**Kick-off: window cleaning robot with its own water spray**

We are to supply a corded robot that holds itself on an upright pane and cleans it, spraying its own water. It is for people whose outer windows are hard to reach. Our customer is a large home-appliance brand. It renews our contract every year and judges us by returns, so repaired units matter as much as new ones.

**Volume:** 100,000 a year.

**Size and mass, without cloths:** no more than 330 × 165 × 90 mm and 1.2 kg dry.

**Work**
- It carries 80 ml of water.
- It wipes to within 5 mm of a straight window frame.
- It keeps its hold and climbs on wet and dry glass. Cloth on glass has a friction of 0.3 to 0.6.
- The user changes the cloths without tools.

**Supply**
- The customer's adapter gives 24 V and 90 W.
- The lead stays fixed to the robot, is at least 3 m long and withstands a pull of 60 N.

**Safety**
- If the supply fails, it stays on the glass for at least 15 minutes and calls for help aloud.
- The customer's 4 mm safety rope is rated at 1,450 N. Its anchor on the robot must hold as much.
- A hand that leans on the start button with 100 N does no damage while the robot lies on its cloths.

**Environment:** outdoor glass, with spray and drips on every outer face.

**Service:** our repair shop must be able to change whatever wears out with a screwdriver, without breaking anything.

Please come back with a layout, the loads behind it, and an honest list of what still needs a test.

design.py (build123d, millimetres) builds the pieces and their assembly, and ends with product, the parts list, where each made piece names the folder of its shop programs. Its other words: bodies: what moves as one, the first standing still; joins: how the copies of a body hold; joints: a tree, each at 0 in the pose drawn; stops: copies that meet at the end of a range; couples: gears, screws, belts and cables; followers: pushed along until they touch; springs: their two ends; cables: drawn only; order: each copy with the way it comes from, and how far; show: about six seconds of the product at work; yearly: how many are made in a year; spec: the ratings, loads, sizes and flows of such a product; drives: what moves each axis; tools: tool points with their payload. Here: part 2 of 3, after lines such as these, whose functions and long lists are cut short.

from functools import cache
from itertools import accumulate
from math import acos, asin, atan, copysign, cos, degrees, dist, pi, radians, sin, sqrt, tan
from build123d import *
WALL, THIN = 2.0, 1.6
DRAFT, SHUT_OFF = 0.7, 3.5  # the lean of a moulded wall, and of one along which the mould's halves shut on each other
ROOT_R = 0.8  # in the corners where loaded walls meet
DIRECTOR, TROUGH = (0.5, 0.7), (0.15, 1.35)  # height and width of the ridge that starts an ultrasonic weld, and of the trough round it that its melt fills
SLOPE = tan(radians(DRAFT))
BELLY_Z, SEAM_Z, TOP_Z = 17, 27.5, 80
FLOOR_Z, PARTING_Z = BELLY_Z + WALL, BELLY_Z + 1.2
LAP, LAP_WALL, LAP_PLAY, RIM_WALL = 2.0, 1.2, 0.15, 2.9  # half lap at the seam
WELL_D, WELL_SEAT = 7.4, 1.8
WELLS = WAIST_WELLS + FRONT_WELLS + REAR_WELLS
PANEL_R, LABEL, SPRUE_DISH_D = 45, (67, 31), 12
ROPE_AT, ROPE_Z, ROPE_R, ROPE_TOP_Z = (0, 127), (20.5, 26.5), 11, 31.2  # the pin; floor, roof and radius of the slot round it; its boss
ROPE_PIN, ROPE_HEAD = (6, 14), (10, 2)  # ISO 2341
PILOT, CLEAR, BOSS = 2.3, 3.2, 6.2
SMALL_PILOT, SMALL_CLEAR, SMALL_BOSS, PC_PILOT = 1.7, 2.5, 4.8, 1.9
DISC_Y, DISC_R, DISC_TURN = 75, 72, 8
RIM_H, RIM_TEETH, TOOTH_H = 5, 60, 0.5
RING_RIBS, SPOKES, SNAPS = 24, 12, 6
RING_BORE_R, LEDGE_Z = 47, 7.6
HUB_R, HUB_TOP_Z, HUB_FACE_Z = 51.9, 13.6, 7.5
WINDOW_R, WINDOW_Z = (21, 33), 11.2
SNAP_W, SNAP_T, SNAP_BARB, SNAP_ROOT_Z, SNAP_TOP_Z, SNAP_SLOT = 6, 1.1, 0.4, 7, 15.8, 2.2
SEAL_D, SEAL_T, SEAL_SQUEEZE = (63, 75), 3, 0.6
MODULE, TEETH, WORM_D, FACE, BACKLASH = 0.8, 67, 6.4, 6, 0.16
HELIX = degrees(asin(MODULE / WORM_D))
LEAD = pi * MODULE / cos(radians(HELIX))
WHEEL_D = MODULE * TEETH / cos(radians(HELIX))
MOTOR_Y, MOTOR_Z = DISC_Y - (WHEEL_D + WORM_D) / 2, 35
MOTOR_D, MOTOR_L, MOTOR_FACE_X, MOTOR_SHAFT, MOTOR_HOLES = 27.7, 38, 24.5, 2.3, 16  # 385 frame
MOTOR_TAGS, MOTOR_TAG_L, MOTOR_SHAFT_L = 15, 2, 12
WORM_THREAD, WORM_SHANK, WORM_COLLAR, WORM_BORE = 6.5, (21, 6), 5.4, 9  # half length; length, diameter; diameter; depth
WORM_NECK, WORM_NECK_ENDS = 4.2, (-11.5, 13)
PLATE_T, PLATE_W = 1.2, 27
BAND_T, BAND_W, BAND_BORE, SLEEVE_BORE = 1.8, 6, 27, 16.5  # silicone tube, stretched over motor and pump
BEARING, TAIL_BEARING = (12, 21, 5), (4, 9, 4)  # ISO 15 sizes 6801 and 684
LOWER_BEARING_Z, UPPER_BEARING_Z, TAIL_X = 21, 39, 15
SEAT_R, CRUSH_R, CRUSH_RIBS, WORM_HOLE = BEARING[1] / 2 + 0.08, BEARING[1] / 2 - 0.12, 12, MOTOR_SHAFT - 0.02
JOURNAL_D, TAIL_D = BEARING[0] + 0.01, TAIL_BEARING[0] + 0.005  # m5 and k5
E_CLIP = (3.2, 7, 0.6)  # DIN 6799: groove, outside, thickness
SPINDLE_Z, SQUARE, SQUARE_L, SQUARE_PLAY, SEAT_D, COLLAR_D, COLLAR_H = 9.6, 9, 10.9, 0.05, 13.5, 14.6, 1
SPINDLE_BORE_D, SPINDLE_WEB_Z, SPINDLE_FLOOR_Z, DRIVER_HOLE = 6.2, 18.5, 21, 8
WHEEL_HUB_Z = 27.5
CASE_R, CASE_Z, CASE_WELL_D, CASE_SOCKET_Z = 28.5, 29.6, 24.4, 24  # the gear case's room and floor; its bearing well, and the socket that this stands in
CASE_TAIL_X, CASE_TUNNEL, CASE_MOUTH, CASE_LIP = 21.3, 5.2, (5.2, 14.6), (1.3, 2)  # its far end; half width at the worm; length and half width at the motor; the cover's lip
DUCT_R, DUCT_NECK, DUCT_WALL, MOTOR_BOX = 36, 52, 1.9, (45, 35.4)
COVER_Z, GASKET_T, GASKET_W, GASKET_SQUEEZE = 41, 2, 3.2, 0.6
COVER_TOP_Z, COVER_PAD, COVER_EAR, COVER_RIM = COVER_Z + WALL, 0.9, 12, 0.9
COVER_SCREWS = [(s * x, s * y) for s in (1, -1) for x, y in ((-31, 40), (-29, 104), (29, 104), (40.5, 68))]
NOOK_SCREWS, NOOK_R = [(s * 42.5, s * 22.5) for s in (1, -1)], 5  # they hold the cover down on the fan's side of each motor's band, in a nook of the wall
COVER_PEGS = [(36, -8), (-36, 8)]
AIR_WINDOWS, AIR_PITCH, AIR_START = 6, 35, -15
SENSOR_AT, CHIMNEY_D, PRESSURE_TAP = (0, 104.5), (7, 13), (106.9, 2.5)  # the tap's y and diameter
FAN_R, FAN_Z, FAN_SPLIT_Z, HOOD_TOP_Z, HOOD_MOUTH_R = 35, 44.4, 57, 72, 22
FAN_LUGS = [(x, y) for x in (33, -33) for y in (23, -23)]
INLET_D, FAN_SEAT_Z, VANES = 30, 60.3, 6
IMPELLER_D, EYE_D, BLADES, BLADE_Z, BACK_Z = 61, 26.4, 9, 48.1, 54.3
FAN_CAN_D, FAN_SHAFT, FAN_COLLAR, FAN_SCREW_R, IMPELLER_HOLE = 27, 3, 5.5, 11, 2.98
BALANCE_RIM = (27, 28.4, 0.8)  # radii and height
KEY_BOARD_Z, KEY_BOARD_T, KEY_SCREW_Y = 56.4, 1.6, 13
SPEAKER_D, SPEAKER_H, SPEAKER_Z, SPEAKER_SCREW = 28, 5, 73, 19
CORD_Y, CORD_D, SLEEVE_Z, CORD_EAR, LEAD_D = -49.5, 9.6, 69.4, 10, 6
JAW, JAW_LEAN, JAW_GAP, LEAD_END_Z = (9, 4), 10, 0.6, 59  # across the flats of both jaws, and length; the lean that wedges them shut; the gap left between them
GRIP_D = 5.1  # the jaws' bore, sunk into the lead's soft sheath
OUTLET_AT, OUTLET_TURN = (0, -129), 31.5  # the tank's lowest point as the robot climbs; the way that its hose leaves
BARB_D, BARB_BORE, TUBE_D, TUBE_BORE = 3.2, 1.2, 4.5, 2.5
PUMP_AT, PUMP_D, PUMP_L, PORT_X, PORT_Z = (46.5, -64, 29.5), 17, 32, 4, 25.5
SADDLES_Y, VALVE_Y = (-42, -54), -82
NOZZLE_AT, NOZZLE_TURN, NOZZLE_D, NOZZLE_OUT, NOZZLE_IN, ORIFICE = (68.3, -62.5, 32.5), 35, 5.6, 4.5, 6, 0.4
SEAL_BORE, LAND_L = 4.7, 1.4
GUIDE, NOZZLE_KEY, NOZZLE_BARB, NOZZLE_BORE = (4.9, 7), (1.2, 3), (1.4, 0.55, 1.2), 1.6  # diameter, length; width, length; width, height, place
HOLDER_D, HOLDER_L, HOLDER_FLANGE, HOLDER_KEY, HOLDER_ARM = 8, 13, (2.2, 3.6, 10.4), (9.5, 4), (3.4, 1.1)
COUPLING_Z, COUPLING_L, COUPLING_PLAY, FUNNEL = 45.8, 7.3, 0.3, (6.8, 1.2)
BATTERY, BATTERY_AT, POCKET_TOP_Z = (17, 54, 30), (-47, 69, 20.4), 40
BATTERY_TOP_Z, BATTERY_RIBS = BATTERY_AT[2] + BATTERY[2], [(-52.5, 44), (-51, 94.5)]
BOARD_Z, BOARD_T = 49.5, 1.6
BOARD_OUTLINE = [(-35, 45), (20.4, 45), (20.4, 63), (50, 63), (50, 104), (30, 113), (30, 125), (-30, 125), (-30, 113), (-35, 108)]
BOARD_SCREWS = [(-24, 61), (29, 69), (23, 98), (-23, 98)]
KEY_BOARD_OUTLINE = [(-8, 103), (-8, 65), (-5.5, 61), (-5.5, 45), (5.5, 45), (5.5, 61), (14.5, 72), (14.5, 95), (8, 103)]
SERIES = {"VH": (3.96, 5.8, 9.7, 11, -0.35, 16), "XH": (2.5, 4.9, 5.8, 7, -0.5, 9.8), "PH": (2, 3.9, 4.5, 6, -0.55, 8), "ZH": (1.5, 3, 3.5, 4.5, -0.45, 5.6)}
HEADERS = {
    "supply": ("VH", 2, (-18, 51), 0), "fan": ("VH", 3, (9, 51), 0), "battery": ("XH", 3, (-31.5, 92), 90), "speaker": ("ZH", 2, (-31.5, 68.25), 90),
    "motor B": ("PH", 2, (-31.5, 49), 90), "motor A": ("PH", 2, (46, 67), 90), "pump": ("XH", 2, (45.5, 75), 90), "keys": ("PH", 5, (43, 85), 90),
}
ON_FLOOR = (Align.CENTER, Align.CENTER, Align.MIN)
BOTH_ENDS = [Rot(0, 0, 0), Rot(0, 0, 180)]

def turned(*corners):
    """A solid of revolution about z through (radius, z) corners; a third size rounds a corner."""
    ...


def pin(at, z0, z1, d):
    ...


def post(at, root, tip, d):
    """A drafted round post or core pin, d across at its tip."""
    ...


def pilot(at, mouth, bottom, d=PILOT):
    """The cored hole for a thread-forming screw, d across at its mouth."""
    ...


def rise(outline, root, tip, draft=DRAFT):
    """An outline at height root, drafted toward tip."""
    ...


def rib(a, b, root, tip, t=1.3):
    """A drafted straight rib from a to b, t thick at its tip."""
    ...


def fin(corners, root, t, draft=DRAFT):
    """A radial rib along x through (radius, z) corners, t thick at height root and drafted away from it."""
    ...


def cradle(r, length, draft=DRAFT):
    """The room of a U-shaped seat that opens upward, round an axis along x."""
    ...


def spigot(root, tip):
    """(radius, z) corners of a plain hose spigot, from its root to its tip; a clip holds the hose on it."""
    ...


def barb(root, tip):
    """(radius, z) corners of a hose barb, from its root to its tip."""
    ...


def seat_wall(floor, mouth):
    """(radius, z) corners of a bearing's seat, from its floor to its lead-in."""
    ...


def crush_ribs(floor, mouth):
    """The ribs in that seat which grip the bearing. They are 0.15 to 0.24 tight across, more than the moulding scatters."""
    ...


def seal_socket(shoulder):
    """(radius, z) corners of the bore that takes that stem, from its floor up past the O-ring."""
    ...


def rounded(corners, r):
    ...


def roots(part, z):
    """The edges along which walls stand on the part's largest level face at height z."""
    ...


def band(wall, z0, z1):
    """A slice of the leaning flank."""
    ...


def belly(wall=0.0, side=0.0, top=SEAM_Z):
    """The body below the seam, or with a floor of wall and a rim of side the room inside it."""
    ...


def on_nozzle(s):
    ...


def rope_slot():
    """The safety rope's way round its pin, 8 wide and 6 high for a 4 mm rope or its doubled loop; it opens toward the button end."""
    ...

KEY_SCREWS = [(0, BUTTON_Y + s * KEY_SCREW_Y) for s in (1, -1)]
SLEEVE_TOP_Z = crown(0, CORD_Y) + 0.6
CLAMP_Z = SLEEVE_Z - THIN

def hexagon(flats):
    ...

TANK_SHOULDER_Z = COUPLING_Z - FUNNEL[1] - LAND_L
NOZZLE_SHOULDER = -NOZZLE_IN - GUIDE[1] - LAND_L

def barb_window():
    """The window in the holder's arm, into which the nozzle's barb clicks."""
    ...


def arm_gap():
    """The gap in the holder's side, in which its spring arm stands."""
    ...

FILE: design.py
def make_nozzle_holder():
    """Its flange and key lie in a pocket of the chassis."""
    (near, far, flange), (arm_w, arm_t) = HOLDER_FLANGE, HOLDER_ARM
    r, bore, tip = HOLDER_D / 2, GUIDE[0] / 2 + 0.05, -HOLDER_L - 6.5
    with BuildPart() as holder:
        add(turned((bore + 0.3, 0), (r - 0.05, 0), (r, -near), (flange / 2, -near), (flange / 2, -far), (r, -far), (r - 0.15, -HOLDER_L),
                   *spigot(-HOLDER_L, tip), (BARB_BORE / 2, tip), *seal_socket(NOZZLE_SHOULDER + NOZZLE_IN), (bore, -GUIDE[1]), (bore + 0.06, -0.5)))
        with Locations((r, 0, -far)):
            Box(HOLDER_KEY[0] - r, HOLDER_KEY[1], far - near, align=(Align.MIN, Align.CENTER, Align.MIN))
        # The way for the nozzle's key, and opposite it the spring arm in its gap
        Box(NOZZLE_D / 2 + 0.05, NOZZLE_KEY[0] + 0.1, NOZZLE_KEY[1] + 0.2, align=(Align.MIN, Align.CENTER, Align.MAX), mode=Mode.SUBTRACT)
        add(arm_gap(), mode=Mode.SUBTRACT)
        add(rib((-bore - arm_t / 2 - 0.04, -arm_w / 2), (-bore - arm_t / 2 - 0.04, arm_w / 2), -GUIDE[1], 0, arm_t - 0.1))
        add(barb_window(), mode=Mode.SUBTRACT)
    return holder.part


def make_tank_coupling():
    """It hangs in a tower of the chassis with its hose on, and its funnel finds the tank's stem as the shell comes down."""
    r, flange, foot = HOLDER_D / 2, HOLDER_FLANGE[2] / 2, COUPLING_Z - COUPLING_L
    with BuildPart() as coupling:
        add(turned((FUNNEL[0] / 2, COUPLING_Z), (flange, COUPLING_Z), (flange, COUPLING_Z - THIN), (r, COUPLING_Z - THIN), (r - 0.1, foot),
                   *spigot(foot, foot - 6.5), (BARB_BORE / 2, foot - 6.5), *seal_socket(TANK_SHOULDER_Z), (SEAL_BORE / 2 + 0.1, COUPLING_Z - FUNNEL[1])))
    return coupling.part


def hose(*corners):
    with BuildPart() as tube:
        with BuildLine() as way:
            FilletPolyline(*corners, radius=6.5) if len(corners) > 2 else Line(*corners)
        with BuildSketch(Plane(corners[0], z_dir=Vector(corners[1]) - Vector(corners[0]))):
            Circle(TUBE_D / 2)
            Circle(TUBE_BORE / 2, mode=Mode.SUBTRACT)
        sweep(path=way.wire())
    return tube.part


INLET_X, OUTLET_X, PORT_Y = PUMP_AT[0] - PORT_X, PUMP_AT[0] + PORT_X, PUMP_AT[1] - 1


def make_tank_hose():
    bend = (INLET_X, OUTLET_AT[1] + INLET_X * tan(radians(OUTLET_TURN)))
    return hose((*OUTLET_AT, COUPLING_Z - COUPLING_L - 0.8), *[(*at, PORT_Z) for at in (OUTLET_AT, bend, (INLET_X, VALVE_Y - 4.7))])


def make_pump_hose():
    return hose((0, PORT_Y, PORT_Z), (0, VALVE_Y + 4.7, PORT_Z))


def make_nozzle_hose():
    return hose((OUTLET_X, VALVE_Y - 4.7, PORT_Z), (OUTLET_X, -103, PORT_Z), (44, -103, 39), on_nozzle(-34), on_nozzle(-NOZZLE_IN - HOLDER_L - 0.8))


def make_hose_clip():
    with BuildPart() as clip:
        Cylinder(TUBE_D / 2 + 0.35, 3)
        with PolarLocations(TUBE_D / 2 + 1.4, 2, 160, 80):
            Box(2.6, 0.4, 1.4)
        Cylinder(TUBE_D / 2 - 0.05, 3, mode=Mode.SUBTRACT)
    return clip.part


PUMP_TAGS = (-5, -2)


def make_pump():
    with BuildPart() as pump:
        add(turned((0, 0), (PUMP_D / 2, 0), (PUMP_D / 2, PUMP_L - 4), (7.5, PUMP_L - 4), (7.5, PUMP_L), (0, PUMP_L)))
        with Locations(*[(s * PORT_X, PUMP_AT[2] - PORT_Z) for s in (1, -1)]):
            add(turned((0, 0), *barb(0, -6), (0, -6)))
            add(pin((0, 0), -6, 6, BARB_BORE), mode=Mode.SUBTRACT)
        add(pin((0, 0), 5, 7, 12), mode=Mode.SUBTRACT)
        with Locations(*[(x, 0, PUMP_L + 1) for x in PUMP_TAGS]):
            Box(0.4, 1.8, 2)
    return pump.part


def make_inline(d):
    """The case of the strainer or the check valve, with a barb at each end."""
    with BuildPart() as case:
        add(turned((d / 2, -4), (d / 2, 4), *barb(4, 9), (BARB_BORE / 2, 9), (BARB_BORE / 2, -9), *barb(-4, -9)[::-1]))
    return case.part


def sleeve_of(bore, length):
    with BuildPart() as sleeve:
        Cylinder(bore / 2 + BAND_T, length)
        Cylinder(bore / 2, length, mode=Mode.SUBTRACT)
    return sleeve.part


SLEEVE_L, SADDLE_R = SADDLES_Y[0] - SADDLES_Y[1] + 8, SLEEVE_BORE / 2 + BAND_T - 0.25


def make_pump_sleeve():
    return sleeve_of(SLEEVE_BORE, SLEEVE_L)


# ---------------------------------------------------------------- discs
HUB_LUGS = [Rot(0, 0, k * 360 / SNAPS) * Pos(0, s * (SNAP_W / 2 + SNAP_SLOT - 0.85)) for k in range(SNAPS) for s in (1, -1)]
SNAP_R, HOOK_Z = HUB_R + 0.3, HUB_TOP_Z + SNAP_BARB
SNAP_FOOT_Z, SNAP_WINDOW = 4, (7, SNAP_W + 0.9)  # where a snap's window starts, and its size there; window and arm narrow upward as one


def snap_window(outer, top):
    return Pos(outer - SNAP_WINDOW[0] / 2, 0) * rise(Face.make_rect(*SNAP_WINDOW), SNAP_FOOT_Z, top, SHUT_OFF)


def make_mop_ring():
    collar_top = HUB_TOP_Z + 0.2
    with BuildPart() as ring:
        add(turned((RING_BORE_R, 6), (SNAP_R + 1, 5.6), (68.3, 2.8, ROOT_R), (68.5, 0.3), (69.5, 0.3), (69.6, 1.5, ROOT_R / 2), (70.7, 1.5, ROOT_R / 2), (70.8, 0), (DISC_R, 0),
                   (DISC_R - 0.1, RIM_H), (70.5, RIM_H), (70.2, 4.1, ROOT_R), (SNAP_R + 1.7, 7.1, ROOT_R), (SNAP_R + 1.6, collar_top), (SNAP_R + 0.1, collar_top),
                   (SNAP_R, LEDGE_Z, ROOT_R / 2), (RING_BORE_R, LEDGE_Z)))
        # Ribs that keep the mop flat, low ribs on the back, and teeth for the mop's hem
        for k in range(RING_RIBS):
            start = SNAP_R + 1.6 if k % (RING_RIBS // SNAPS) == 0 else RING_BORE_R + 0.3
            add(Rot(0, 0, k * 360 / RING_RIBS) * under_rib(start))
        with PolarLocations(0, RING_RIBS, 180 / RING_RIBS):
            add(fin([(54.6, 6.4), (68, 4), (67.6, 4.8), (66, 5.7), (55, 7.7)], 4, 1.2))
        with PolarLocations(0, RIM_TEETH):
            add(Solid.extrude(Face(Wire.make_polygon([(DISC_R - 0.4, -0.9, 0), (DISC_R + TOOTH_H, -0.2, 0), (DISC_R + TOOTH_H, 0.2, 0), (DISC_R - 0.4, 0.9, 0)])), (-0.1, 0, RIM_H - 0.3)))
        # Six snaps, each free between two stepped slots and over its window. Their catches slope at 45 degrees, so that the ring peels off with about 25 N at its rim
        with PolarLocations(0, SNAPS):
            with Locations((SNAP_R + 1, 0, SNAP_ROOT_Z)):
                Box(4, SNAP_W + 2 * SNAP_SLOT, 10, align=ON_FLOOR, mode=Mode.SUBTRACT)
            with Locations((SNAP_R + 1, 0, collar_top - 2.5)):
                Box(4, SNAP_W + 2 * SNAP_SLOT + 2.4, 10, align=ON_FLOOR, mode=Mode.SUBTRACT)
            add(snap_window(SNAP_R + 0.3, LEDGE_Z + 1), mode=Mode.SUBTRACT)
            tip, back = HUB_R - SNAP_BARB, SNAP_R + 0.1 + SNAP_T
            hook = [(SNAP_R + 0.2, SNAP_TOP_Z), (tip, HOOK_Z + 0.3), (tip, HOOK_Z), (SNAP_R, HOOK_Z - SNAP_R + tip)]
            add(fin([(SNAP_R + 0.1, 6.4), (back, 6.4), (back - 0.2, SNAP_TOP_Z), *hook], SNAP_FOOT_Z, SNAP_WINDOW[1], SHUT_OFF))
    return ring.part


@cache
def under_rib(start):
    return fin([(start, 6.3), (start, 1.6), (start + 1, 0.5), (68.9, 0.5), (68.9, 3.3), (54, 6.2)], 6.3, 1.4)


SEAL_LIP_Z = BELLY_Z - SEAL_T + SEAL_SQUEEZE


def make_disc_hub():
    inner, outer = WINDOW_R
    with BuildPart() as hub:
        # The cone in the middle, and outside the air windows the dish with its sealing lip and rim
        add(turned((0, HUB_FACE_Z), (8, HUB_FACE_Z), (inner - 0.1, 9.9), (inner, WINDOW_Z), (inner - 0.2, 13), (inner - 1.5, 13), (inner - 1.6, 11.4, ROOT_R), (8, 9.4), (0, 9.4)))
        add(turned((outer + 0.1, 10.1), (RING_BORE_R - 0.5, 6.2), (RING_BORE_R - 0.3, LEDGE_Z, 0.3), (HUB_R - 0.4, LEDGE_Z), (HUB_R - 0.08, LEDGE_Z + 0.5), (HUB_R, HUB_TOP_Z),
                   (HUB_R - 1.5, HUB_TOP_Z), (HUB_R - 1.6, 9.3, ROOT_R), (45, 9.3), (44.6, 8.5, ROOT_R / 2), (outer + 1.7, 11.4, ROOT_R), (outer + 1.5, SEAL_LIP_Z), (outer + 0.1, SEAL_LIP_Z), (outer, WINDOW_Z)))
        with PolarLocations(0, SPOKES):
            add(fin([(7.6, 8.4), (7.6, 7.6), (19, 2.2), (37, 1.8), (37.8, 0.6), (45.6, 0.6), (46.3, 1.4), (46.4, 7), (outer + 0.8, WINDOW_Z), (outer + 0.8, 12.6), (inner - 0.8, 12.6), (inner - 0.8, 10.6)], WINDOW_Z, 1.6))
        with PolarLocations(0, 4, 45):
            add(fin([(6.6, 8.8), (inner - 1, 10.8), (inner - 1, 12.4), (6.6, 16)], 8.8, 1.3))
        # The spindle's square slides down to this socket's floor, where the screw holds it, and the screw's boss stands up inside the spindle
        mouth, side = SPINDLE_Z + SQUARE_L - 0.3, SQUARE + SQUARE_PLAY
        with BuildSketch(mode=Mode.PRIVATE) as socket:
            RectangleRounded(SQUARE + 4.2, SQUARE + 4.2, 2.6)
        add(rise(socket.sketch, 9, mouth))
        with BuildSketch(Plane.XY.offset(SPINDLE_Z)):
            RectangleRounded(side, side, 0.6)
        extrude(amount=SQUARE_L, taper=-0.5, mode=Mode.SUBTRACT)
        chamfer(hub.faces().sort_by(Axis.Z)[-1].inner_wires()[0].edges(), 0.5)
        add(post((0, 0), SPINDLE_Z, SPINDLE_WEB_Z, SPINDLE_BORE_D - 0.7))
        add([pilot((0, 0), SPINDLE_WEB_Z, HUB_FACE_Z + 1, PILOT + 0.1), pin((0, 0), HUB_FACE_Z, HUB_FACE_Z + 1, PILOT)], mode=Mode.SUBTRACT)
        with PolarLocations(6.5, 4, 45):
            add(pin((0, 0), HUB_FACE_Z, HUB_FACE_Z + 1, 1.2), mode=Mode.SUBTRACT)
        # Lugs that drive the ring through the slots beside its snaps
        lug = Pos(HUB_R + 0.3, 0) * rise(Face.make_rect(2.4, 1.4), HUB_TOP_Z, 9.6)
        add([place * lug for place in HUB_LUGS])
    return hub.part


def make_disc_seal():
    with BuildPart() as seal:
        Cylinder(SEAL_D[1] / 2, SEAL_T, align=ON_FLOOR)
        Cylinder(SEAL_D[0] / 2, SEAL_T, align=ON_FLOOR, mode=Mode.SUBTRACT)
    return seal.part


# ---------------------------------------------------------------- disc drive
SPINDLE_TOP_Z = UPPER_BEARING_Z + BEARING[2]
COLLAR_FOOT_Z = UPPER_BEARING_Z - COLLAR_H
# The spindle's outside as (diameter, z), from the square up
SPINDLE_PROFILE = [
    (BEARING[0] - 1, SPINDLE_Z), (BEARING[0] - 0.2, SPINDLE_Z + 0.4), (BEARING[0] - 0.2, LOWER_BEARING_Z - 0.4), (JOURNAL_D, LOWER_BEARING_Z),
    (JOURNAL_D, LOWER_BEARING_Z + BEARING[2]), (SEAT_D - 0.4, LOWER_BEARING_Z + BEARING[2]), (SEAT_D, LOWER_BEARING_Z + BEARING[2] + 0.8), (SEAT_D, COLLAR_FOOT_Z),
    (COLLAR_D, COLLAR_FOOT_Z), (COLLAR_D, UPPER_BEARING_Z), (JOURNAL_D, UPPER_BEARING_Z), (JOURNAL_D, SPINDLE_TOP_Z - 0.4), (JOURNAL_D - 0.8, SPINDLE_TOP_Z),
]


def make_spindle():
    """Hollow at both ends: the hub's boss stands in its square, and the screw is driven from above, through the duct cover."""
    # The knurl on the wheel's seat is rolled on the lathe but not drawn
    with BuildPart() as spindle:
        add(turned((0, SPINDLE_Z), *[(d / 2, z) for d, z in SPINDLE_PROFILE], (0, SPINDLE_TOP_Z)))
        add([pin((0, 0), *ends, SPINDLE_BORE_D) for ends in ((SPINDLE_Z, SPINDLE_WEB_Z), (SPINDLE_FLOOR_Z, SPINDLE_TOP_Z))], mode=Mode.SUBTRACT)
        add(pin((0, 0), SPINDLE_WEB_Z, SPINDLE_FLOOR_Z, CLEAR), mode=Mode.SUBTRACT)
        with BuildSketch(Plane.XY.offset(SPINDLE_Z)):
            Circle(BEARING[0])
            Rectangle(SQUARE, SQUARE, mode=Mode.SUBTRACT)
        extrude(amount=SQUARE_L, mode=Mode.SUBTRACT)
    return spindle.part


WHEEL_TIP_R, WHEEL_ROOT_R = WHEEL_D / 2 + MODULE, WHEEL_D / 2 - 1.25 * MODULE
WHEEL_WEB = 2.4


def wheel_teeth(z):
    """The involute outline of the wheel at height z over its middle; the teeth wind right-handed."""
    pressure = atan(tan(radians(20)) / cos(radians(HELIX)))
    base = WHEEL_D / 2 * cos(pressure)

    def flank_point(r, tooth, side):
        roll = sqrt((r / base) ** 2 - 1)
        angle = pi / 2 / TEETH - BACKLASH / 2 / WHEEL_D + tan(pressure) - pressure - roll + atan(roll)
        angle = 2 * pi * tooth / TEETH + side * angle + 2 * z * tan(radians(HELIX)) / WHEEL_D
        return Vector(r * cos(angle), r * sin(angle), z)

    edges = []
    for k in range(TEETH):
        up, down = ([flank_point(r, k, side) for r in (WHEEL_ROOT_R, WHEEL_D / 2, WHEEL_TIP_R)] for side in (-1, 1))
        edges += [Edge.make_three_point_arc(*up), Edge.make_line(up[2], down[2]), Edge.make_three_point_arc(*down[::-1]), Edge.make_line(down[0], flank_point(WHEEL_ROOT_R, k + 1, -1))]
    return Wire(edges)


def make_worm_wheel(cut=True):
    """About the middle of its teeth; without cut, the moulded blank."""
    foot, rim, hub = WHEEL_HUB_Z - MOTOR_Z, WHEEL_ROOT_R - 2.2, SEAT_D / 2 + 2.4
    with BuildPart() as wheel:
        if cut:
            add(Solid.make_loft([wheel_teeth(-FACE / 2), wheel_teeth(FACE / 2)], ruled=True))
        else:
            add(turned((0, -FACE / 2), (WHEEL_TIP_R - 0.02, -FACE / 2), (WHEEL_TIP_R + 0.02, 0), (WHEEL_TIP_R - 0.02, FACE / 2), (0, FACE / 2)))
        add(post((0, 0), 0, foot, 2 * hub - 0.2))
        with BuildPart(mode=Mode.SUBTRACT):
            for s in (1, -1):
                add(turned((hub - 0.05, s * (FACE / 2 + 1)), (hub + 0.1, s * WHEEL_WEB / 2), (rim - 0.1, s * WHEEL_WEB / 2), (rim, s * (FACE / 2 + 1))))
            with PolarLocations(0, 6):
                add(fin([(hub - 1, -FACE / 2 + 0.5), (rim + 1, -FACE / 2 + 0.5), (rim + 1, FACE / 2 - 0.5), (hub - 1, FACE / 2 - 0.5)], 0, 1.5), mode=Mode.SUBTRACT)
        with PolarLocations(17, 6, 30):
            Cylinder(4.5, FACE, mode=Mode.SUBTRACT)
        bore = SEAT_D / 2 - 0.04
        add(turned((0, foot), (bore, foot), (bore, FACE / 2 - 0.6), (bore + 0.4, FACE / 2), (0, FACE / 2)), mode=Mode.SUBTRACT)
    return wheel.part


WORM_TIP_D, WORM_ROOT_D = WORM_D + 2 * MODULE, WORM_D - 2.5 * MODULE
GROOVE_FLOOR = LEAD / 2 + BACKLASH / 2 - 2.5 * MODULE * tan(radians(20))
TAIL_END = TAIL_X + TAIL_BEARING[2]
CLIP_GROOVE_W, WORM_END = E_CLIP[2] + 0.05, TAIL_END + 1.7
WORM_RUN_OUT = WORM_THREAD + (WORM_TIP_D - WORM_NECK) / 2
# The worm's outside as (diameter, z), from the journal to the motor's end
WORM_PROFILE = [
    (TAIL_D - 0.6, WORM_END), (TAIL_D, WORM_END - 0.3), (TAIL_D, TAIL_X), (WORM_COLLAR, TAIL_X), (WORM_COLLAR, WORM_NECK_ENDS[1]), (WORM_NECK, WORM_NECK_ENDS[1]),
    (WORM_NECK, WORM_RUN_OUT), (WORM_TIP_D, WORM_THREAD), (WORM_TIP_D, -WORM_THREAD), (WORM_NECK, -WORM_RUN_OUT),
    (WORM_NECK, WORM_NECK_ENDS[0]), (WORM_SHANK[1], WORM_NECK_ENDS[0]), (WORM_SHANK[1], -WORM_SHANK[0]),
]


def make_worm():
    """One start, right-handed, about the middle of its thread. Its bearing takes the thrust both ways, between the collar and an E-clip."""
    root, over = WORM_ROOT_D / 2, WORM_TIP_D / 2 + 0.2
    mouth = GROOVE_FLOOR / 2 + (over - root) * tan(radians(20))
    groove = Face(Wire.make_polygon([(root, 0, -GROOVE_FLOOR / 2), (over, 0, -mouth), (over, 0, mouth), (root, 0, GROOVE_FLOOR / 2)]))
    turn = Solid.sweep(groove, Wire([Edge.make_helix(LEAD, LEAD, root)]), is_frenet=True)
    with BuildPart() as worm:
        add(Rot(0, 0, 100) * turned((0, WORM_END), *[(d / 2, z) for d, z in WORM_PROFILE], (0, -WORM_SHANK[0])))
        add(pin((0, 0), -WORM_SHANK[0], WORM_BORE - WORM_SHANK[0], WORM_HOLE), mode=Mode.SUBTRACT)
        add(pin((0, 0), TAIL_END, TAIL_END + CLIP_GROOVE_W, WORM_COLLAR) - pin((0, 0), TAIL_X, WORM_END, E_CLIP[0]), mode=Mode.SUBTRACT)
        for k in range(-4, 4):
            add(Pos(0, 0, k * LEAD) * turn, mode=Mode.SUBTRACT)
    return worm.part


def make_drive_motor():
    """The can, with its face at z = 0."""
    with BuildPart() as motor:
        add(pin((0, 0), -MOTOR_L, 0, MOTOR_D))
        chamfer(motor.edges().filter_by(GeomType.CIRCLE), 0.7)
        add(pin((0, 0), -MOTOR_L - 2.5, 2.4, 10))
        with Locations(*[(s * MOTOR_TAGS / 2, 0, -MOTOR_L - MOTOR_TAG_L / 2) for s in (1, -1)]):
            Box(0.5, 2.8, MOTOR_TAG_L)
        add([pin((s * MOTOR_HOLES / 2, 0), -4, 0, 2.5) for s in (1, -1)], mode=Mode.SUBTRACT)
        add(pin((0, 0), -MOTOR_L, 3, MOTOR_SHAFT + 0.06), mode=Mode.SUBTRACT)
    return motor.part


def make_drive_motor_shaft():
    with BuildPart() as shaft:
        add(pin((0, 0), -MOTOR_L + 0.1, MOTOR_SHAFT_L, MOTOR_SHAFT))
    return shaft.part


PLATE_FOOT, PLATE_BORE, PLATE_HOLE = MOTOR_Z - FLOOR_Z - THIN, 10.1, 2.7


def make_motor_plate():
    with BuildPart() as plate:
        with BuildSketch() as outline:
            with Locations((0, PLATE_FOOT)):
                Rectangle(PLATE_W, PLATE_FOOT + PLATE_W / 2 - 2, align=(Align.CENTER, Align.MAX))
            fillet(outline.vertices().group_by(Axis.Y)[0], PLATE_W / 2 - 1.5)
            fillet(outline.vertices().group_by(Axis.Y)[-1], 1.5)
            Circle(PLATE_BORE / 2, mode=Mode.SUBTRACT)
            with GridLocations(MOTOR_HOLES, 0, 2, 1):
                Circle(PLATE_HOLE / 2, mode=Mode.SUBTRACT)
        extrude(amount=PLATE_T)
    return plate.part


def make_motor_band():
    return sleeve_of(BAND_BORE, BAND_W)


CASE_END_X, PLATE_X = MOTOR_FACE_X + 0.3, MOTOR_FACE_X - PLATE_T / 2

@cache
def case_outline(grow):
    """The gear case's room at its rim: the wheel's well, the worm's tunnel and the mouth for the motor."""
    with BuildSketch() as outline:
        with Locations((0, DISC_Y)):
            Circle(CASE_R + grow)
        with Locations((CASE_END_X + grow, MOTOR_Y + CASE_MOUTH[1] + grow)):
            Rectangle(CASE_END_X + CASE_TAIL_X + 2 * grow, CASE_MOUTH[1] + CASE_TUNNEL + 2 * grow, align=Align.MAX)
            Rectangle(CASE_MOUTH[0] + 2 * grow, 2 * (CASE_MOUTH[1] + grow), align=Align.MAX)
    return outline.sketch


def case_foot(grow):
    """What stands under the motor's mouth, round the plate's slot."""
    return Pos(PLATE_X, MOTOR_Y) * Face.make_rect(2 * (CASE_END_X - PLATE_X + grow), 2 * (CASE_MOUTH[1] + grow))


def can_seat():
    return Pos(CASE_END_X + THIN, MOTOR_Y, MOTOR_Z) * cradle(MOTOR_D / 2 + 0.02, 4, SHUT_OFF)


def make_gear_case():
    """It holds spindle, worm and motor in one moulding, and keeps the suction air off them. It takes 2 g of PTFE grease for plastics, and the duct cover shuts it."""
    tail, top = -(TAIL_X + TAIL_END) / 2, LOWER_BEARING_Z + BEARING[2]
    with BuildPart() as case:
        add([rise(case_outline(THIN), COVER_Z, CASE_Z - THIN), post((0, DISC_Y), CASE_Z, FLOOR_Z, CASE_WELL_D)])
        fillet(roots(case, CASE_Z - THIN), ROOT_R)
        add(rise(case_foot(THIN), COVER_Z, FLOOR_Z))
        with BuildPart(mode=Mode.SUBTRACT) as room:
            add(rise(case_outline(0), COVER_Z, CASE_Z))
            fillet(room.faces().sort_by(Axis.Z)[0].edges(), ROOT_R)
        add([rise(case_foot(0), COVER_Z, FLOOR_Z + THIN), can_seat()], mode=Mode.SUBTRACT)
        with Locations((0, DISC_Y)):
            add(turned((0, FLOOR_Z), (SEAT_R - 1, FLOOR_Z), (SEAT_R - 1, LOWER_BEARING_Z), *seat_wall(LOWER_BEARING_Z, top), (SEAT_R + 0.45, CASE_Z), (0, CASE_Z)), mode=Mode.SUBTRACT)
            add(crush_ribs(LOWER_BEARING_Z, top))
        # A half bore for the worm's bearing, between two thrust walls
        with BuildPart():
            add(rib((-CASE_TAIL_X - 0.5, MOTOR_Y + 0.2), (THIN - TAIL_X, MOTOR_Y + 0.2), CASE_Z, MOTOR_Z + 2, TAIL_BEARING[1] + 2.6))
            add(post((0, DISC_Y), COVER_Z, CASE_Z, 2 * CASE_R - 0.3), mode=Mode.SUBTRACT)
            with Locations((tail, MOTOR_Y, MOTOR_Z)):
                between = rise(Face.make_rect(TAIL_BEARING[2] + 0.2, 20), 3, -5)
                add([cradle(TAIL_BEARING[1] / 2 + 0.01, 6) & between, cradle(E_CLIP[1] / 2 + 0.3, 10)], mode=Mode.SUBTRACT)
    return case.part


# ---------------------------------------------------------------- chassis and duct
@cache
def duct_outline(grow):
    """The outside of the duct's wall: two disc wells, the fan's well and two motor boxes."""
    with BuildSketch() as outline:
        Circle(PANEL_R)
        Rectangle(DUCT_NECK, 2 * DISC_Y)
        with Locations(*BOTH_ENDS):
            with Locations((0, DISC_Y)):
                Circle(DUCT_R)
            with Locations((0, MOTOR_Y)):
                Rectangle(*MOTOR_BOX, align=(Align.MIN, Align.CENTER))
        for amount in (3, -3):  # rounds the inward corners
            offset(amount=amount)
        with Locations(*NOOK_SCREWS):
            Circle(NOOK_R, mode=Mode.SUBTRACT)
        for amount in (-3.4, 3.4 + grow):  # rounds the outward corners
            offset(amount=amount)
    return outline.sketch


BAND_X, BAND_R = MOTOR_BOX[0] - DUCT_WALL / 2, BAND_BORE / 2 + BAND_T - 0.2
WALL_TOP_Z = COVER_Z - GASKET_T + GASKET_SQUEEZE
CLIP_X, CLIP_W, CLIP_WINDOW = BATTERY_AT[0] - BATTERY[0] / 2, 10, 3.5  # the clip's width at the underside, and how far its window reaches under the battery
ROOT_Z = FLOOR_Z - 0.5


def clip_window(back, top):
    """The window under the battery clip's hook, from back behind the battery's side; window and clip narrow upward as one."""
    return Pos(CLIP_X + (CLIP_WINDOW - back) / 2, BATTERY_AT[1]) * rise(Face.make_rect(CLIP_WINDOW + back, CLIP_W), BELLY_Z, top, SHUT_OFF)


def drive_seat():
    """The socket for a gear case, on its spider."""
    r = CASE_WELL_D / 2 + 0.1
    with BuildPart() as seat:
        with PolarLocations(0, AIR_WINDOWS + 1, AIR_START, (AIR_WINDOWS + 1) * AIR_PITCH):
            add(fin([(r + 1, ROOT_Z), (DUCT_R - 1, ROOT_Z), (DUCT_R - 1, CASE_SOCKET_Z - 1), (r + 1, CASE_SOCKET_Z - 0.5)], ROOT_Z, 1.5))
        add(turned((r, ROOT_Z), (r + 1.7, ROOT_Z), (r + 1.6, CASE_SOCKET_Z), (r + 0.5, CASE_SOCKET_Z), (r + 0.07, CASE_SOCKET_Z - 0.6)))
    return seat.part


def make_chassis():
    with BuildPart() as chassis:
        add(belly())
        add(band(LAP_WALL + LAP_PLAY, SEAM_Z - 0.5, SEAM_Z + LAP))
        add(belly(WALL, RIM_WALL, SEAM_Z + LAP + 1), mode=Mode.SUBTRACT)
        # Shallow panels on the underside, and the dish round the sprue's pip
        with BuildSketch(Plane.XY.offset(BELLY_Z)):
            Circle(PANEL_R)
            with Locations(*BOTH_ENDS):
                with Locations((40, MOTOR_Y)):
                    RectangleRounded(22, 30, 4)
                with Locations((0, DISC_Y)):
                    Circle(SEAL_D[1] / 2 + 1.5, mode=Mode.SUBTRACT)
        extrude(amount=0.35, mode=Mode.SUBTRACT)
        with BuildSketch(Plane.XY.offset(BELLY_Z)):
            RectangleRounded(*LABEL, 4)
        extrude(amount=0.55, mode=Mode.SUBTRACT)
        add(turned((2.5, BELLY_Z), (SPRUE_DISH_D / 2 + 0.3, BELLY_Z), (SPRUE_DISH_D / 2, BELLY_Z + 0.9), (2.5, BELLY_Z + 0.9)), mode=Mode.SUBTRACT)
        add(post((0, 0), BELLY_Z + 1, BELLY_Z, 5))
        # The duct's wall, both drives' seats and the cover's bosses
        with BuildPart() as duct:
            add(rise(duct_outline(0), ROOT_Z, WALL_TOP_Z, 0.55))
            add(rise(duct_outline(2 * ROOT_R), ROOT_Z, FLOOR_Z))
            fillet(roots(duct, FLOOR_Z), ROOT_R)
            with BuildPart(mode=Mode.SUBTRACT) as room:
                add(rise(duct_outline(0.2 - DUCT_WALL), WALL_TOP_Z, FLOOR_Z, 0.55))
                fillet(room.faces().sort_by(Axis.Z)[0].edges(), ROOT_R)
            with Locations(*BOTH_ENDS):
                add(Pos(BAND_X, MOTOR_Y, MOTOR_Z) * cradle(BAND_R, 6), mode=Mode.SUBTRACT)
        with Locations(*[end * Pos(0, DISC_Y) for end in BOTH_ENDS]):
            add(drive_seat())
        add([post(at, ROOT_Z, COVER_Z, BOSS - 0.4) for at in COVER_SCREWS + NOOK_SCREWS + COVER_PEGS])
        for x, y in COVER_SCREWS:
            centre = Vector(0, copysign(DISC_Y, y)) if abs(y) > MOTOR_Y else Vector()
            add(rib((x, y), centre + (Vector(x, y) - centre).normalized() * ((DUCT_R if centre.Y else PANEL_R) - 1), ROOT_Z, WALL_TOP_Z - 3, 1.0))
        add([rib(at, Vector(at) - Vector(at).normalized() * (NOOK_R + 1), ROOT_Z, WALL_TOP_Z - 3, 1.0) for at in NOOK_SCREWS])
        add([pilot(at, COVER_Z, FLOOR_Z + 1) for at in COVER_SCREWS + NOOK_SCREWS + COVER_PEGS], mode=Mode.SUBTRACT)
        # Holes for the hubs, and air windows
        add([pin((0, s * DISC_Y), BELLY_Z, FLOOR_Z, 2 * SEAT_R - 2) for s in (1, -1)], mode=Mode.SUBTRACT)
        with BuildSketch(mode=Mode.PRIVATE) as window:
            Polygon((0, 0), *[Vector(40, 0).rotate(Axis.Z, a) for a in (0, AIR_PITCH)], align=None)
            offset(amount=-1.6, kind=Kind.INTERSECTION)
            Circle(SEAL_D[0] / 2 - 0.5, mode=Mode.INTERSECT)
            Circle(CASE_WELL_D / 2 + 3, mode=Mode.SUBTRACT)
            fillet(window.vertices(), 1.2)
        with BuildSketch(Plane.XY.offset(BELLY_Z)):
            add([end * Pos(0, DISC_Y) * Rot(0, 0, AIR_START + k * AIR_PITCH) * window.face() for end in BOTH_ENDS for k in range(AIR_WINDOWS)])
        extrude(amount=WALL, mode=Mode.SUBTRACT)
        # Wells for the shell's screws
        add([post(at, ROOT_Z, at[2], WELL_D + 2.2 - SLOPE * (at[2] - BELLY_Z)) for at in WELLS])
        add([pilot(at, BELLY_Z, at[2] - WELL_SEAT, WELL_D) for at in WELLS] + [pin(at, at[2] - 3, at[2], CLEAR) for at in WELLS], mode=Mode.SUBTRACT)
        # Battery pocket, pump saddles, and the nozzle holder's cradle with the pocket for its key
        with BuildPart():
            for sx in (1, -1):
                for sy in (1, -1):
                    x, y = BATTERY_AT[0] + sx * (BATTERY[0] / 2 + 0.95), BATTERY_AT[1] + sy * (BATTERY[1] / 2 + 0.95)
                    add([rib((x, y + sy * 0.7), (x, y - sy * 7), ROOT_Z, POCKET_TOP_Z, 1.2), rib((x + sx * 0.3, y), (x - sx * 5, y), ROOT_Z, POCKET_TOP_Z - 0.5, 1.2)])
            for y in SADDLES_Y:
                add(rib((PUMP_AT[0] - 11.6, y), (PUMP_AT[0] + 11.6, y), ROOT_Z, PUMP_AT[2] + 2) - Pos(PUMP_AT[0], y, PUMP_AT[2]) * Rot(0, 0, 90) * cradle(SADDLE_R, 6))
            front, back, root = -NOZZLE_IN - HOLDER_FLANGE[0] + 0.8, -NOZZLE_IN - HOLDER_FLANGE[1] - 0.8, ROOT_Z - NOZZLE_AT[2]
            with Locations(Pos(NOZZLE_AT) * Rot(0, 0, NOZZLE_TURN)):
                for s in (front, back):
                    add(rib((s, -5.6), (s, 5.6), root, 2, 1.1) - Pos(s, 0) * cradle(HOLDER_D / 2 + 0.05, 4))
                for y in (HOLDER_KEY[1] / 2 + 0.75, -HOLDER_KEY[1] / 2 - 0.75):
                    add(rib((front, y), (back, y), root, -HOLDER_FLANGE[2] / 2 - 0.3, 1.1))
            add(belly(1, 1, TOP_Z), mode=Mode.INTERSECT)
        # The tower for the tank's coupling, open on the side where the hose leaves
        with BuildPart():
            top, bore = COUPLING_Z - THIN, HOLDER_D + 2 * COUPLING_PLAY
            with Locations(Pos(OUTLET_AT) * Rot(0, 0, OUTLET_TURN)):
                add(post((0, 0), ROOT_Z, top, bore + 2.4))
                add([pilot((0, 0), top, ROOT_Z, bore), Pos(bore / 2, 0) * rise(Face.make_rect(bore, HOLDER_D - 0.6), top, ROOT_Z)], mode=Mode.SUBTRACT)
        # The safety rope's anchor: a slotted block in the rim, tied back to the duct
        with BuildPart() as anchor:
            with BuildSketch(mode=Mode.PRIVATE) as block:
                SlotCenterPoint((0, ROPE_AT[1] + 8), ROPE_AT, 2 * (ROPE_R + WALL))
            add([rise(block.sketch, BELLY_Z, ROPE_Z[1] + 2.4), rise(offset(block.sketch, 2 * ROOT_R, mode=Mode.PRIVATE), ROOT_Z, FLOOR_Z)])
            fillet(roots(anchor, FLOOR_Z), ROOT_R)
            add([rib((x, DISC_Y + DUCT_R - 1.5), (x, ROPE_AT[1] - 5), ROOT_Z, ROPE_Z[1] + 2) for x in (6, -6)])
            add(belly(1, 2.2, TOP_Z), mode=Mode.INTERSECT)
        add(post(ROPE_AT, ROPE_Z[1], ROPE_TOP_Z, ROPE_HEAD[0] + 1))
        add([rope_slot(), pin(ROPE_AT, BELLY_Z, ROPE_TOP_Z, ROPE_PIN[0] + 0.2)], mode=Mode.SUBTRACT)
        # The battery's tall clip, over the window that its hook is moulded through
        add(clip_window(0.7, BELLY_Z + 8), mode=Mode.SUBTRACT)
        catch = BATTERY_TOP_Z + 0.1
        clip = ((-0.5, ROOT_Z), (-0.15, catch), (0.8, catch), (0.8, catch + 0.6), (-0.5, catch + 3), (-2.1, catch + 3), (-3.3, ROOT_Z))
        add(Pos(CLIP_X - 5, BATTERY_AT[1]) * fin([(5 + dx, z) for dx, z in clip], BELLY_Z, CLIP_W, SHUT_OFF))
    return chassis.part


def make_duct_gasket():
    """One of two: it runs on the duct's wall from one motor's band to the other's."""
    with BuildPart() as gasket:
        with BuildSketch() as outline:
            add(duct_outline((GASKET_W - DUCT_WALL) / 2))
            add(duct_outline(-(GASKET_W + DUCT_WALL) / 2), mode=Mode.SUBTRACT)
            with Locations(*BOTH_ENDS):
                with Locations((BAND_X, MOTOR_Y)):
                    Rectangle(9, 2 * BAND_R - 2.2, mode=Mode.SUBTRACT)
            add(outline.faces().sort_by(Axis.Y)[-1], mode=Mode.REPLACE)
        extrude(amount=GASKET_T, dir=(0, 0, 1))
    return gasket.part


HUMP_X, HUMP_R = (MOTOR_FACE_X - PLATE_T - 0.6, 56), BAND_R + 0.6
PUMP_TAB_Y = sum(SADDLES_Y) / 2
CHIMNEY_Z = BOARD_Z - GASKET_T + GASKET_SQUEEZE
WIRE_CLIPS = [(s * 40.5, s * 8) for s in (1, -1)]


def along_motor(x0, x1, r):
    return Solid.make_cylinder(r, x1 - x0, Plane((x0, MOTOR_Y, MOTOR_Z), x_dir=(0, 0, -1), z_dir=(1, 0, 0)))


def vault(x0, x1, r):
    """What stands above the cover's underside of a cylinder round the motor, with drafted ends."""
    return along_motor(x0 - 1, x1 + 1, r) & Pos((x0 + x1) / 2, MOTOR_Y) * rise(Face.make_rect(x1 - x0, 3 * r), COVER_Z, COVER_Z + r)


def within_mouth():
    """All that lies inside the leaning mouth of a motor's hump."""
    return Pos(0, MOTOR_Y) * rise(Face.make_rect(2 * HUMP_X[1], 4 * HUMP_R), COVER_Z, COVER_Z + HUMP_R, SHUT_OFF)


def make_duct_cover():
    with BuildPart() as cover:
        with BuildSketch(Plane.XY.offset(COVER_Z)):
            add(duct_outline(COVER_RIM))
            with Locations(*BOTH_ENDS):  # it spans the wall's nooks
                Rectangle(MOTOR_BOX[0] + COVER_RIM, MOTOR_Y, align=Align.MIN)
            with Locations((36, PUMP_TAB_Y)):
                RectangleRounded(30, 10, 3)
        extrude(amount=WALL)
        # It is thicker from each upper bearing out to its four screws and on to the fan's post, for the spindle's thrust
        with BuildSketch(Plane.XY.offset(COVER_Z)):
            with Locations((0, DISC_Y), (0, -DISC_Y)):
                Circle(DUCT_R - 1)
            for x, y in COVER_SCREWS:
                SlotCenterPoint((x / 2, (y + copysign(DISC_Y, y)) / 2), (x, y), COVER_EAR)
            for screw, lug in zip(COVER_SCREWS[::4], (FAN_LUGS[2], FAN_LUGS[1])):
                SlotCenterPoint((Vector(screw) + Vector(lug)) / 2, lug, COVER_EAR - 0.2)
        extrude(amount=WALL + COVER_PAD)
        add([pin(at, COVER_TOP_Z, COVER_TOP_Z + COVER_PAD, BOSS + 0.2) for at in COVER_SCREWS], mode=Mode.SUBTRACT)
        # A lip that enters each gear case and centres it, a wall that shuts it round the motor, and a hump with arches that hold the motor down
        arch, foot = CASE_END_X + THIN + 0.1, COVER_Z - CASE_LIP[1]
        lip = rise(case_outline(-0.05), COVER_Z, foot, 8) - rise(case_outline(-0.05 - CASE_LIP[0]), foot, COVER_Z)
        lip -= Pos(PLATE_X + 3, MOTOR_Y, COVER_Z) * Box(9, 2 * CASE_MOUTH[1] + 4, 6, mode=Mode.PRIVATE)
        with Locations(*BOTH_ENDS):
            add([lip, rib((arch + 0.8, MOTOR_Y - CASE_MOUTH[1] - THIN), (arch + 0.8, MOTOR_Y + CASE_MOUTH[1] + THIN), COVER_Z, MOTOR_Z + 0.5, 1.5)])
            add(vault(HUMP_X[0] - 1.8, HUMP_X[1] + 1, HUMP_R + 1.7) & within_mouth())
            add([vault(HUMP_X[0], arch - 0.1, HUMP_R), vault(arch + 1.7, arch + 4, HUMP_R)], mode=Mode.SUBTRACT)
            for x0, x1, r in ((arch - 1, arch + 3, MOTOR_D / 2 + 0.02), (arch + 3, BAND_X - 1, HUMP_R), (BAND_X - 1, BAND_X + 1, BAND_R), (BAND_X + 1, 60, HUMP_R)):
                add(along_motor(x0, x1, r), mode=Mode.SUBTRACT)
            x = -(TAIL_X + TAIL_END) / 2
            add(rib((x, MOTOR_Y - 3), (x, MOTOR_Y + 3), COVER_Z, MOTOR_Z + TAIL_BEARING[1] / 2, 1.6))
        add(rib((PUMP_AT[0], PUMP_TAB_Y - 4), (PUMP_AT[0], PUMP_TAB_Y + 4), COVER_Z, PUMP_AT[2] + SADDLE_R, 1.6))
        # Seats for the upper bearings, each with a hole through which a driver reaches the hub's screw
        with Locations((0, DISC_Y), (0, -DISC_Y)):
            r, top = SEAT_R, SPINDLE_TOP_Z
            add(turned((0, top + 1.6), (r + 1.8, top + 1.6), (r + 2, COVER_Z + 1), (r + 1.9, UPPER_BEARING_Z), (0, UPPER_BEARING_Z)))
            add(turned((0, UPPER_BEARING_Z), *seat_wall(top, UPPER_BEARING_Z)[::-1], (r - 1.2, top), (r - 1.4, top + 0.4), (0, top + 0.4)), mode=Mode.SUBTRACT)
            add(crush_ribs(top, UPPER_BEARING_Z))
            add(pin((0, 0), top, top + 1.6, DRIVER_HOLE), mode=Mode.SUBTRACT)
        # Posts for fan and board, the pressure sensor's chimney, pegs and wire clips
        add([post(at, COVER_TOP_Z, FAN_SPLIT_Z - WALL, BOSS - 0.4) for at in FAN_LUGS] + [post(at, COVER_TOP_Z, BOARD_Z, SMALL_BOSS) for at in BOARD_SCREWS])
        add(post(SENSOR_AT, COVER_TOP_Z, CHIMNEY_Z, CHIMNEY_D[1] - 1.4))
        add([post(at, COVER_Z, COVER_Z - 3, PILOT - 0.2) for at in COVER_PEGS])
        add([rib((x + dx, y - 2.5), (x + dx, y + 2.5), COVER_TOP_Z, COVER_TOP_Z + 8, 1.4) for x, y in WIRE_CLIPS for dx in (3.4, -3.4)])
        add([pilot(at, FAN_SPLIT_Z - WALL, COVER_TOP_Z) for at in FAN_LUGS] + [pilot(at, BOARD_Z, COVER_TOP_Z - 0.4, SMALL_PILOT) for at in BOARD_SCREWS], mode=Mode.SUBTRACT)
        add([pin(at, COVER_Z, COVER_TOP_Z, CLEAR) for at in COVER_SCREWS + NOOK_SCREWS], mode=Mode.SUBTRACT)
        add([pin((0, 0), COVER_Z, COVER_TOP_Z, INLET_D), post(SENSOR_AT, CHIMNEY_Z, COVER_TOP_Z, CHIMNEY_D[0] + 1.2)], mode=Mode.SUBTRACT)
        add(pin((0, PRESSURE_TAP[0]), COVER_Z, COVER_TOP_Z, PRESSURE_TAP[1]), mode=Mode.SUBTRACT)
    return cover.part


def foam_ring(bore, outside):
    with BuildPart() as ring:
        Cylinder(outside / 2, GASKET_T, align=ON_FLOOR)
        Cylinder(bore / 2, GASKET_T, align=ON_FLOOR, mode=Mode.SUBTRACT)
    return ring.part


def make_fan_gasket():
    return foam_ring(INLET_D + 2, INLET_D + 14)


def make_sensor_gasket():
    return foam_ring(*CHIMNEY_D)


def make_battery_pad():
    with BuildPart() as pad:
        with BuildSketch():
            RectangleRounded(BATTERY[0] - 8, BATTERY[1] - 8, 2)
        extrude(amount=GASKET_T)
    return pad.part


# ---------------------------------------------------------------- fan
def fan_flange():
    with BuildSketch() as flange:
        Circle(FAN_R + 0.8)
        for x, y in FAN_LUGS[:2]:
            SlotCenterToCenter(2 * dist((0, 0), (x, y)), BOSS + 1.6, rotation=degrees(atan(y / x)))
        with Locations(*FAN_LUGS):
            Circle(CLEAR / 2, mode=Mode.SUBTRACT)
    return flange.sketch


def make_fan_bowl():
    r, inlet = FAN_R, INLET_D / 2
    with BuildPart() as bowl:
        extrude(Pos(0, 0, FAN_SPLIT_Z - WALL) * fan_flange(), WALL)
        add(turned((inlet, FAN_Z), (r - 2.4, FAN_Z), (r - 0.2, FAN_Z + 2.2), (r, FAN_SPLIT_Z), (inlet, FAN_SPLIT_Z)))
        add(turned((0, FAN_Z + THIN), (r - 3.1, FAN_Z + THIN), (r - 1.8, FAN_Z + 2.9), (r - THIN, FAN_SPLIT_Z), (0, FAN_SPLIT_Z)), mode=Mode.SUBTRACT)
    return bowl.part


FAN_SCREWS = [Vector(FAN_SCREW_R, 0).rotate(Axis.Z, 30 + 120 * k) for k in range(3)]
FAN_WIRE_Z, FAN_WIRE_TURN = FAN_SPLIT_Z + 3.4, 76


def wire_notch():
    return Rot(0, 0, FAN_WIRE_TURN) * fin([(FAN_R - 4, FAN_SPLIT_Z), (FAN_R + 4, FAN_SPLIT_Z), (FAN_R + 4, FAN_WIRE_Z + 1.4), (FAN_R - 4, FAN_WIRE_Z + 1.4)], FAN_SPLIT_Z, 6.2, SHUT_OFF)


def make_fan_hood():
    r, mouth, seat = FAN_R, HOOD_MOUTH_R, FAN_SEAT_Z - 1.8
    outside = [(r + 0.7, FAN_SPLIT_Z), (r + 0.7, FAN_SPLIT_Z + WALL), (r - 0.05, FAN_SPLIT_Z + WALL, 0.5), (r - 0.2, 62.5, ROOT_R + THIN), (mouth + 5, HOOD_TOP_Z - 1), (mouth + 3, HOOD_TOP_Z)]
    inside = [(mouth, HOOD_TOP_Z), (mouth, HOOD_TOP_Z - THIN), (mouth + 2.6, HOOD_TOP_Z - THIN, 2 * ROOT_R), (mouth + 4.1, HOOD_TOP_Z - 2.4, 2 * ROOT_R), (r - THIN - 0.1, 61.9, 2 * ROOT_R), (r - THIN, FAN_SPLIT_Z)]
    with BuildPart() as hood:
        extrude(Pos(0, 0, FAN_SPLIT_Z) * fan_flange(), WALL)
        add(pin((0, 0), FAN_SPLIT_Z, FAN_SPLIT_Z + WALL, 2 * r - 2), mode=Mode.SUBTRACT)
        add(turned(*outside, *inside))
        # The motor's seat hangs on vanes that lead the air inward
        add(pin((0, 0), seat, FAN_SEAT_Z, FAN_CAN_D + 4))
        with PolarLocations(0, VANES):
            add(fin([(14, seat), (r - 1, seat), (r - 1, 62), (mouth + 4.4, HOOD_TOP_Z - 1.7), (mouth - 0.1, HOOD_TOP_Z - 1), (mouth - 0.9, FAN_SEAT_Z), (14, FAN_SEAT_Z)], HOOD_TOP_Z, 1.5))
        add([pin((0, 0), seat, FAN_SEAT_Z, 8.1), *[pin(tuple(at), seat, FAN_SEAT_Z, 2.3) for at in FAN_SCREWS]], mode=Mode.SUBTRACT)
        # A notch for the motor's wires, and three tongues that centre it in the bowl
        add(wire_notch(), mode=Mode.SUBTRACT)
        with PolarLocations(0, 3):
            add(fin([(r - THIN - 1.4, FAN_SPLIT_Z - 1.2), (r - THIN - 0.5, FAN_SPLIT_Z - 1.6), (r - THIN - 0.1, FAN_SPLIT_Z - 1), (r - THIN - 0.05, seat + 1), (r - THIN - 1.4, seat + 1)], HOOD_TOP_Z, 1.5))
    return hood.part


def blade(grow=0.0):
    """One backward-curved blade, from the eye to the rim."""
    with BuildSketch() as section:
        with BuildLine():
            line = ThreePointArc(*[Vector(r, 0).rotate(Axis.Z, a) for r, a in ((EYE_D / 2 + 1.6, 0), (22, -30), (IMPELLER_D / 2 - 1.6, -50))])
        SlotArc(line, 1.2 + 2 * grow)
    return section.sketch


IMPELLER_TOP_Z = BACK_Z + 1.5


def make_impeller(bore=IMPELLER_HOLE):
    with BuildPart() as impeller:
        top, r = IMPELLER_TOP_Z, bore / 2
        add(turned((r, top - 0.4), (FAN_SHAFT / 2 + 0.3, top), (IMPELLER_D / 2, top), (IMPELLER_D / 2, BACK_Z), (6, BACK_Z), (3.7, BACK_Z - 1.6), (3.4, BLADE_Z + 0.5), (r, BLADE_Z + 0.5)))
        with PolarLocations(0, BLADES):
            add(rise(blade(), BACK_Z, BLADE_Z - 0.4))
        fillet(roots(impeller, BACK_Z), ROOT_R)
        # The rim from which the balancing machine takes material
        inner, outer, high = BALANCE_RIM
        add(turned((inner, top), (outer, top), (outer - 0.1, top + high), (inner + 0.1, top + high)))
    return impeller.part


def make_impeller_shroud(welded=True):
    """Without welded, the moulding with its energy directors, which melt flat."""
    with BuildPart() as shroud:
        eye, foot = EYE_D / 2, BLADE_Z - 1.4
        add(turned((eye, FAN_Z), (eye + 1.2, FAN_Z), (eye + 1.3, foot), (IMPELLER_D / 2, foot), (IMPELLER_D / 2, BLADE_Z), (eye + 0.6, BLADE_Z), (eye + 0.05, BLADE_Z - 0.6)))
        # Grooves locate the blades for ultrasonic welding
        with BuildSketch(Plane.XY.offset(BLADE_Z)):
            with PolarLocations(0, BLADES):
                add(blade())
        floor = BLADE_Z - 0.4 - (0 if welded else TROUGH[0])
        extrude(amount=floor - BLADE_Z, mode=Mode.SUBTRACT)
        if not welded:
            high, wide = DIRECTOR
            with PolarLocations(0, BLADES):
                add(rise(blade(wide / 2 - 0.6), floor, floor + high, 31))
    return shroud.part


def make_fan_motor():
    """Base, bearing tube and windings, with the mounting face at z = 0."""
    with BuildPart() as stator:
        add(turned((FAN_SHAFT / 2 + 0.03, -1.8), (4, -1.8), (4, 0), (15, 0), (15, 2.6), (4, 2.6), (4, 3.8), (11, 3.8), (11, 11.6), (FAN_SHAFT / 2 + 0.03, 11.6)))
        add([pin(tuple(at), 0, 2.6, 2) for at in FAN_SCREWS], mode=Mode.SUBTRACT)
    return stator.part


def make_fan_rotor():
    # The knurl at the shaft's end, which grips the impeller, is not drawn
    r, end, stop = FAN_CAN_D / 2, BLADE_Z + 0.5 - FAN_SEAT_Z, IMPELLER_TOP_Z - FAN_SEAT_Z
    collar = [(FAN_SHAFT / 2, stop), (FAN_COLLAR / 2, stop), (FAN_COLLAR / 2, -2), (FAN_SHAFT / 2, -2)]  # the impeller is pressed against it
    with BuildPart() as rotor:
        add(turned((0, end), (FAN_SHAFT / 2 - 0.2, end), (FAN_SHAFT / 2, end + 0.3), *collar, (FAN_SHAFT / 2, 11.7), (5, 11.7), (5, 12.4), (11.3, 12.4), (11.3, 3.2), (r, 3.2), (r, 12.6), (r - 0.8, 13.4),
                   (7.5, 13.4), (7, 14.4), (FAN_SHAFT / 2, 14.4), (FAN_SHAFT / 2, 15.6), (0, 15.6)))
    return rotor.part


# ---------------------------------------------------------------- electrics and standard parts
def bare_board(corners, holes, t):
    with BuildPart() as board:
        with BuildSketch():
            add(rounded(corners, 1.5))
            with Locations(*holes):
                Circle(1.25, mode=Mode.SUBTRACT)
        extrude(amount=t, dir=(0, 0, 1))
    return board.part


def make_main_board():
    with BuildPart() as board:
        add(bare_board(BOARD_OUTLINE, BOARD_SCREWS, BOARD_T))
        # The pins and pegs of the two large headers
        for series, pins, first, _ in (HEADERS["supply"], HEADERS["fan"]):
            with Locations(first):
                add([pin((k * SERIES[series][0], 0), 0, BOARD_T, 1.7) for k in range(pins)] + [pin((-1.5, 3.4), 0, BOARD_T, 1.4)], mode=Mode.SUBTRACT)
    return board.part


def make_button_board():
    return bare_board(KEY_BOARD_OUTLINE, KEY_SCREWS, KEY_BOARD_T)


def make_battery():
    with BuildPart() as battery:
        Box(*BATTERY, align=ON_FLOOR)
        fillet(battery.edges().filter_by(Axis.Y), 0.6)
    return battery.part


def make_speaker():
    with BuildPart() as speaker:
        add(turned((0, -SPEAKER_H - 2.5), (7, -SPEAKER_H - 2.5), (7, -SPEAKER_H), (SPEAKER_D / 2, -SPEAKER_H), (SPEAKER_D / 2, 0), (12.5, 0), (6, -1.6), (0, -1)))
    return speaker.part


def make_power_lead():
    """Its sheath, from where the two cores leave it up to the sleeve's mouth."""
    # The 3.5 m outside the shell and the screw-locked plug at their end are not drawn
    with BuildPart() as lead:
        add(pin((0, 0), LEAD_END_Z, SLEEVE_TOP_Z - 2, LEAD_D))
        # The neck that the jaws squeeze into it
        add(pin((0, 0), CLAMP_Z - JAW[1], CLAMP_Z, LEAD_D + 1) - pin((0, 0), CLAMP_Z - JAW[1], CLAMP_Z, GRIP_D), mode=Mode.SUBTRACT)
    return lead.part


@cache
def make_lead_jaw():
    """One of two halves, as the clamp's cup holds them shut round the sheath."""
    with BuildPart() as jaw:
        add(rise(hexagon(JAW[0]), 0, -JAW[1], JAW_LEAN))
        add(pin((0, 0), -JAW[1], 0, GRIP_D), mode=Mode.SUBTRACT)
        split(bisect_by=Plane.YZ.offset(JAW_GAP / 2), keep=Keep.TOP)
    return jaw.part


def jack(series, pins):
    """Length and width of a header, and of its plug."""
    pitch, ends, wide = SERIES[series][:3]
    long = (pins - 1) * pitch + ends
    return (long, wide), (long - 1.4, wide - 1.2)


def contact_ways(series, pins):
    pitch, top = SERIES[series][0], SERIES[series][5]
    return [pin(((k - (pins - 1) / 2) * pitch, 0), 0, top, 0.7 * pitch) for k in range(pins)]


@cache
def make_header(series, pins):
    """The slot in its wall takes the plug's key."""
    # Pins, contacts and the latch's bumps are left off, and the wires run on to the board
    (outside, inside), high = jack(series, pins), SERIES[series][3]
    with BuildPart() as header:
        Box(*outside, high, align=ON_FLOOR)
        with Locations((0, 0, 1.6)):
            Box(*inside, high, align=ON_FLOOR, mode=Mode.SUBTRACT)
        with Locations((0, inside[1] / 2, high - 3)):
            Box(1.4, 2, high, align=ON_FLOOR, mode=Mode.SUBTRACT)
        add(contact_ways(series, pins), mode=Mode.SUBTRACT)
    return header.part


@cache
def make_plug(series, pins):
    (outside, inside), high, top = jack(series, pins), SERIES[series][3], SERIES[series][5]
    with BuildPart() as plug:
        with Locations((0, 0, 1.6)):
            Box(inside[0] + 0.04, inside[1] + 0.04, top - 1.6, align=ON_FLOOR)
        with Locations((0, 0, top - 1)):
            Box(outside[0], inside[1] + 0.04, 1, align=ON_FLOOR)
        with Locations((0, inside[1] / 2, high - 2.6)):
            Box(1.1, 1.1, top - high + 2.6, align=ON_FLOOR)
        add(contact_ways(series, pins), mode=Mode.SUBTRACT)
    return plug.part
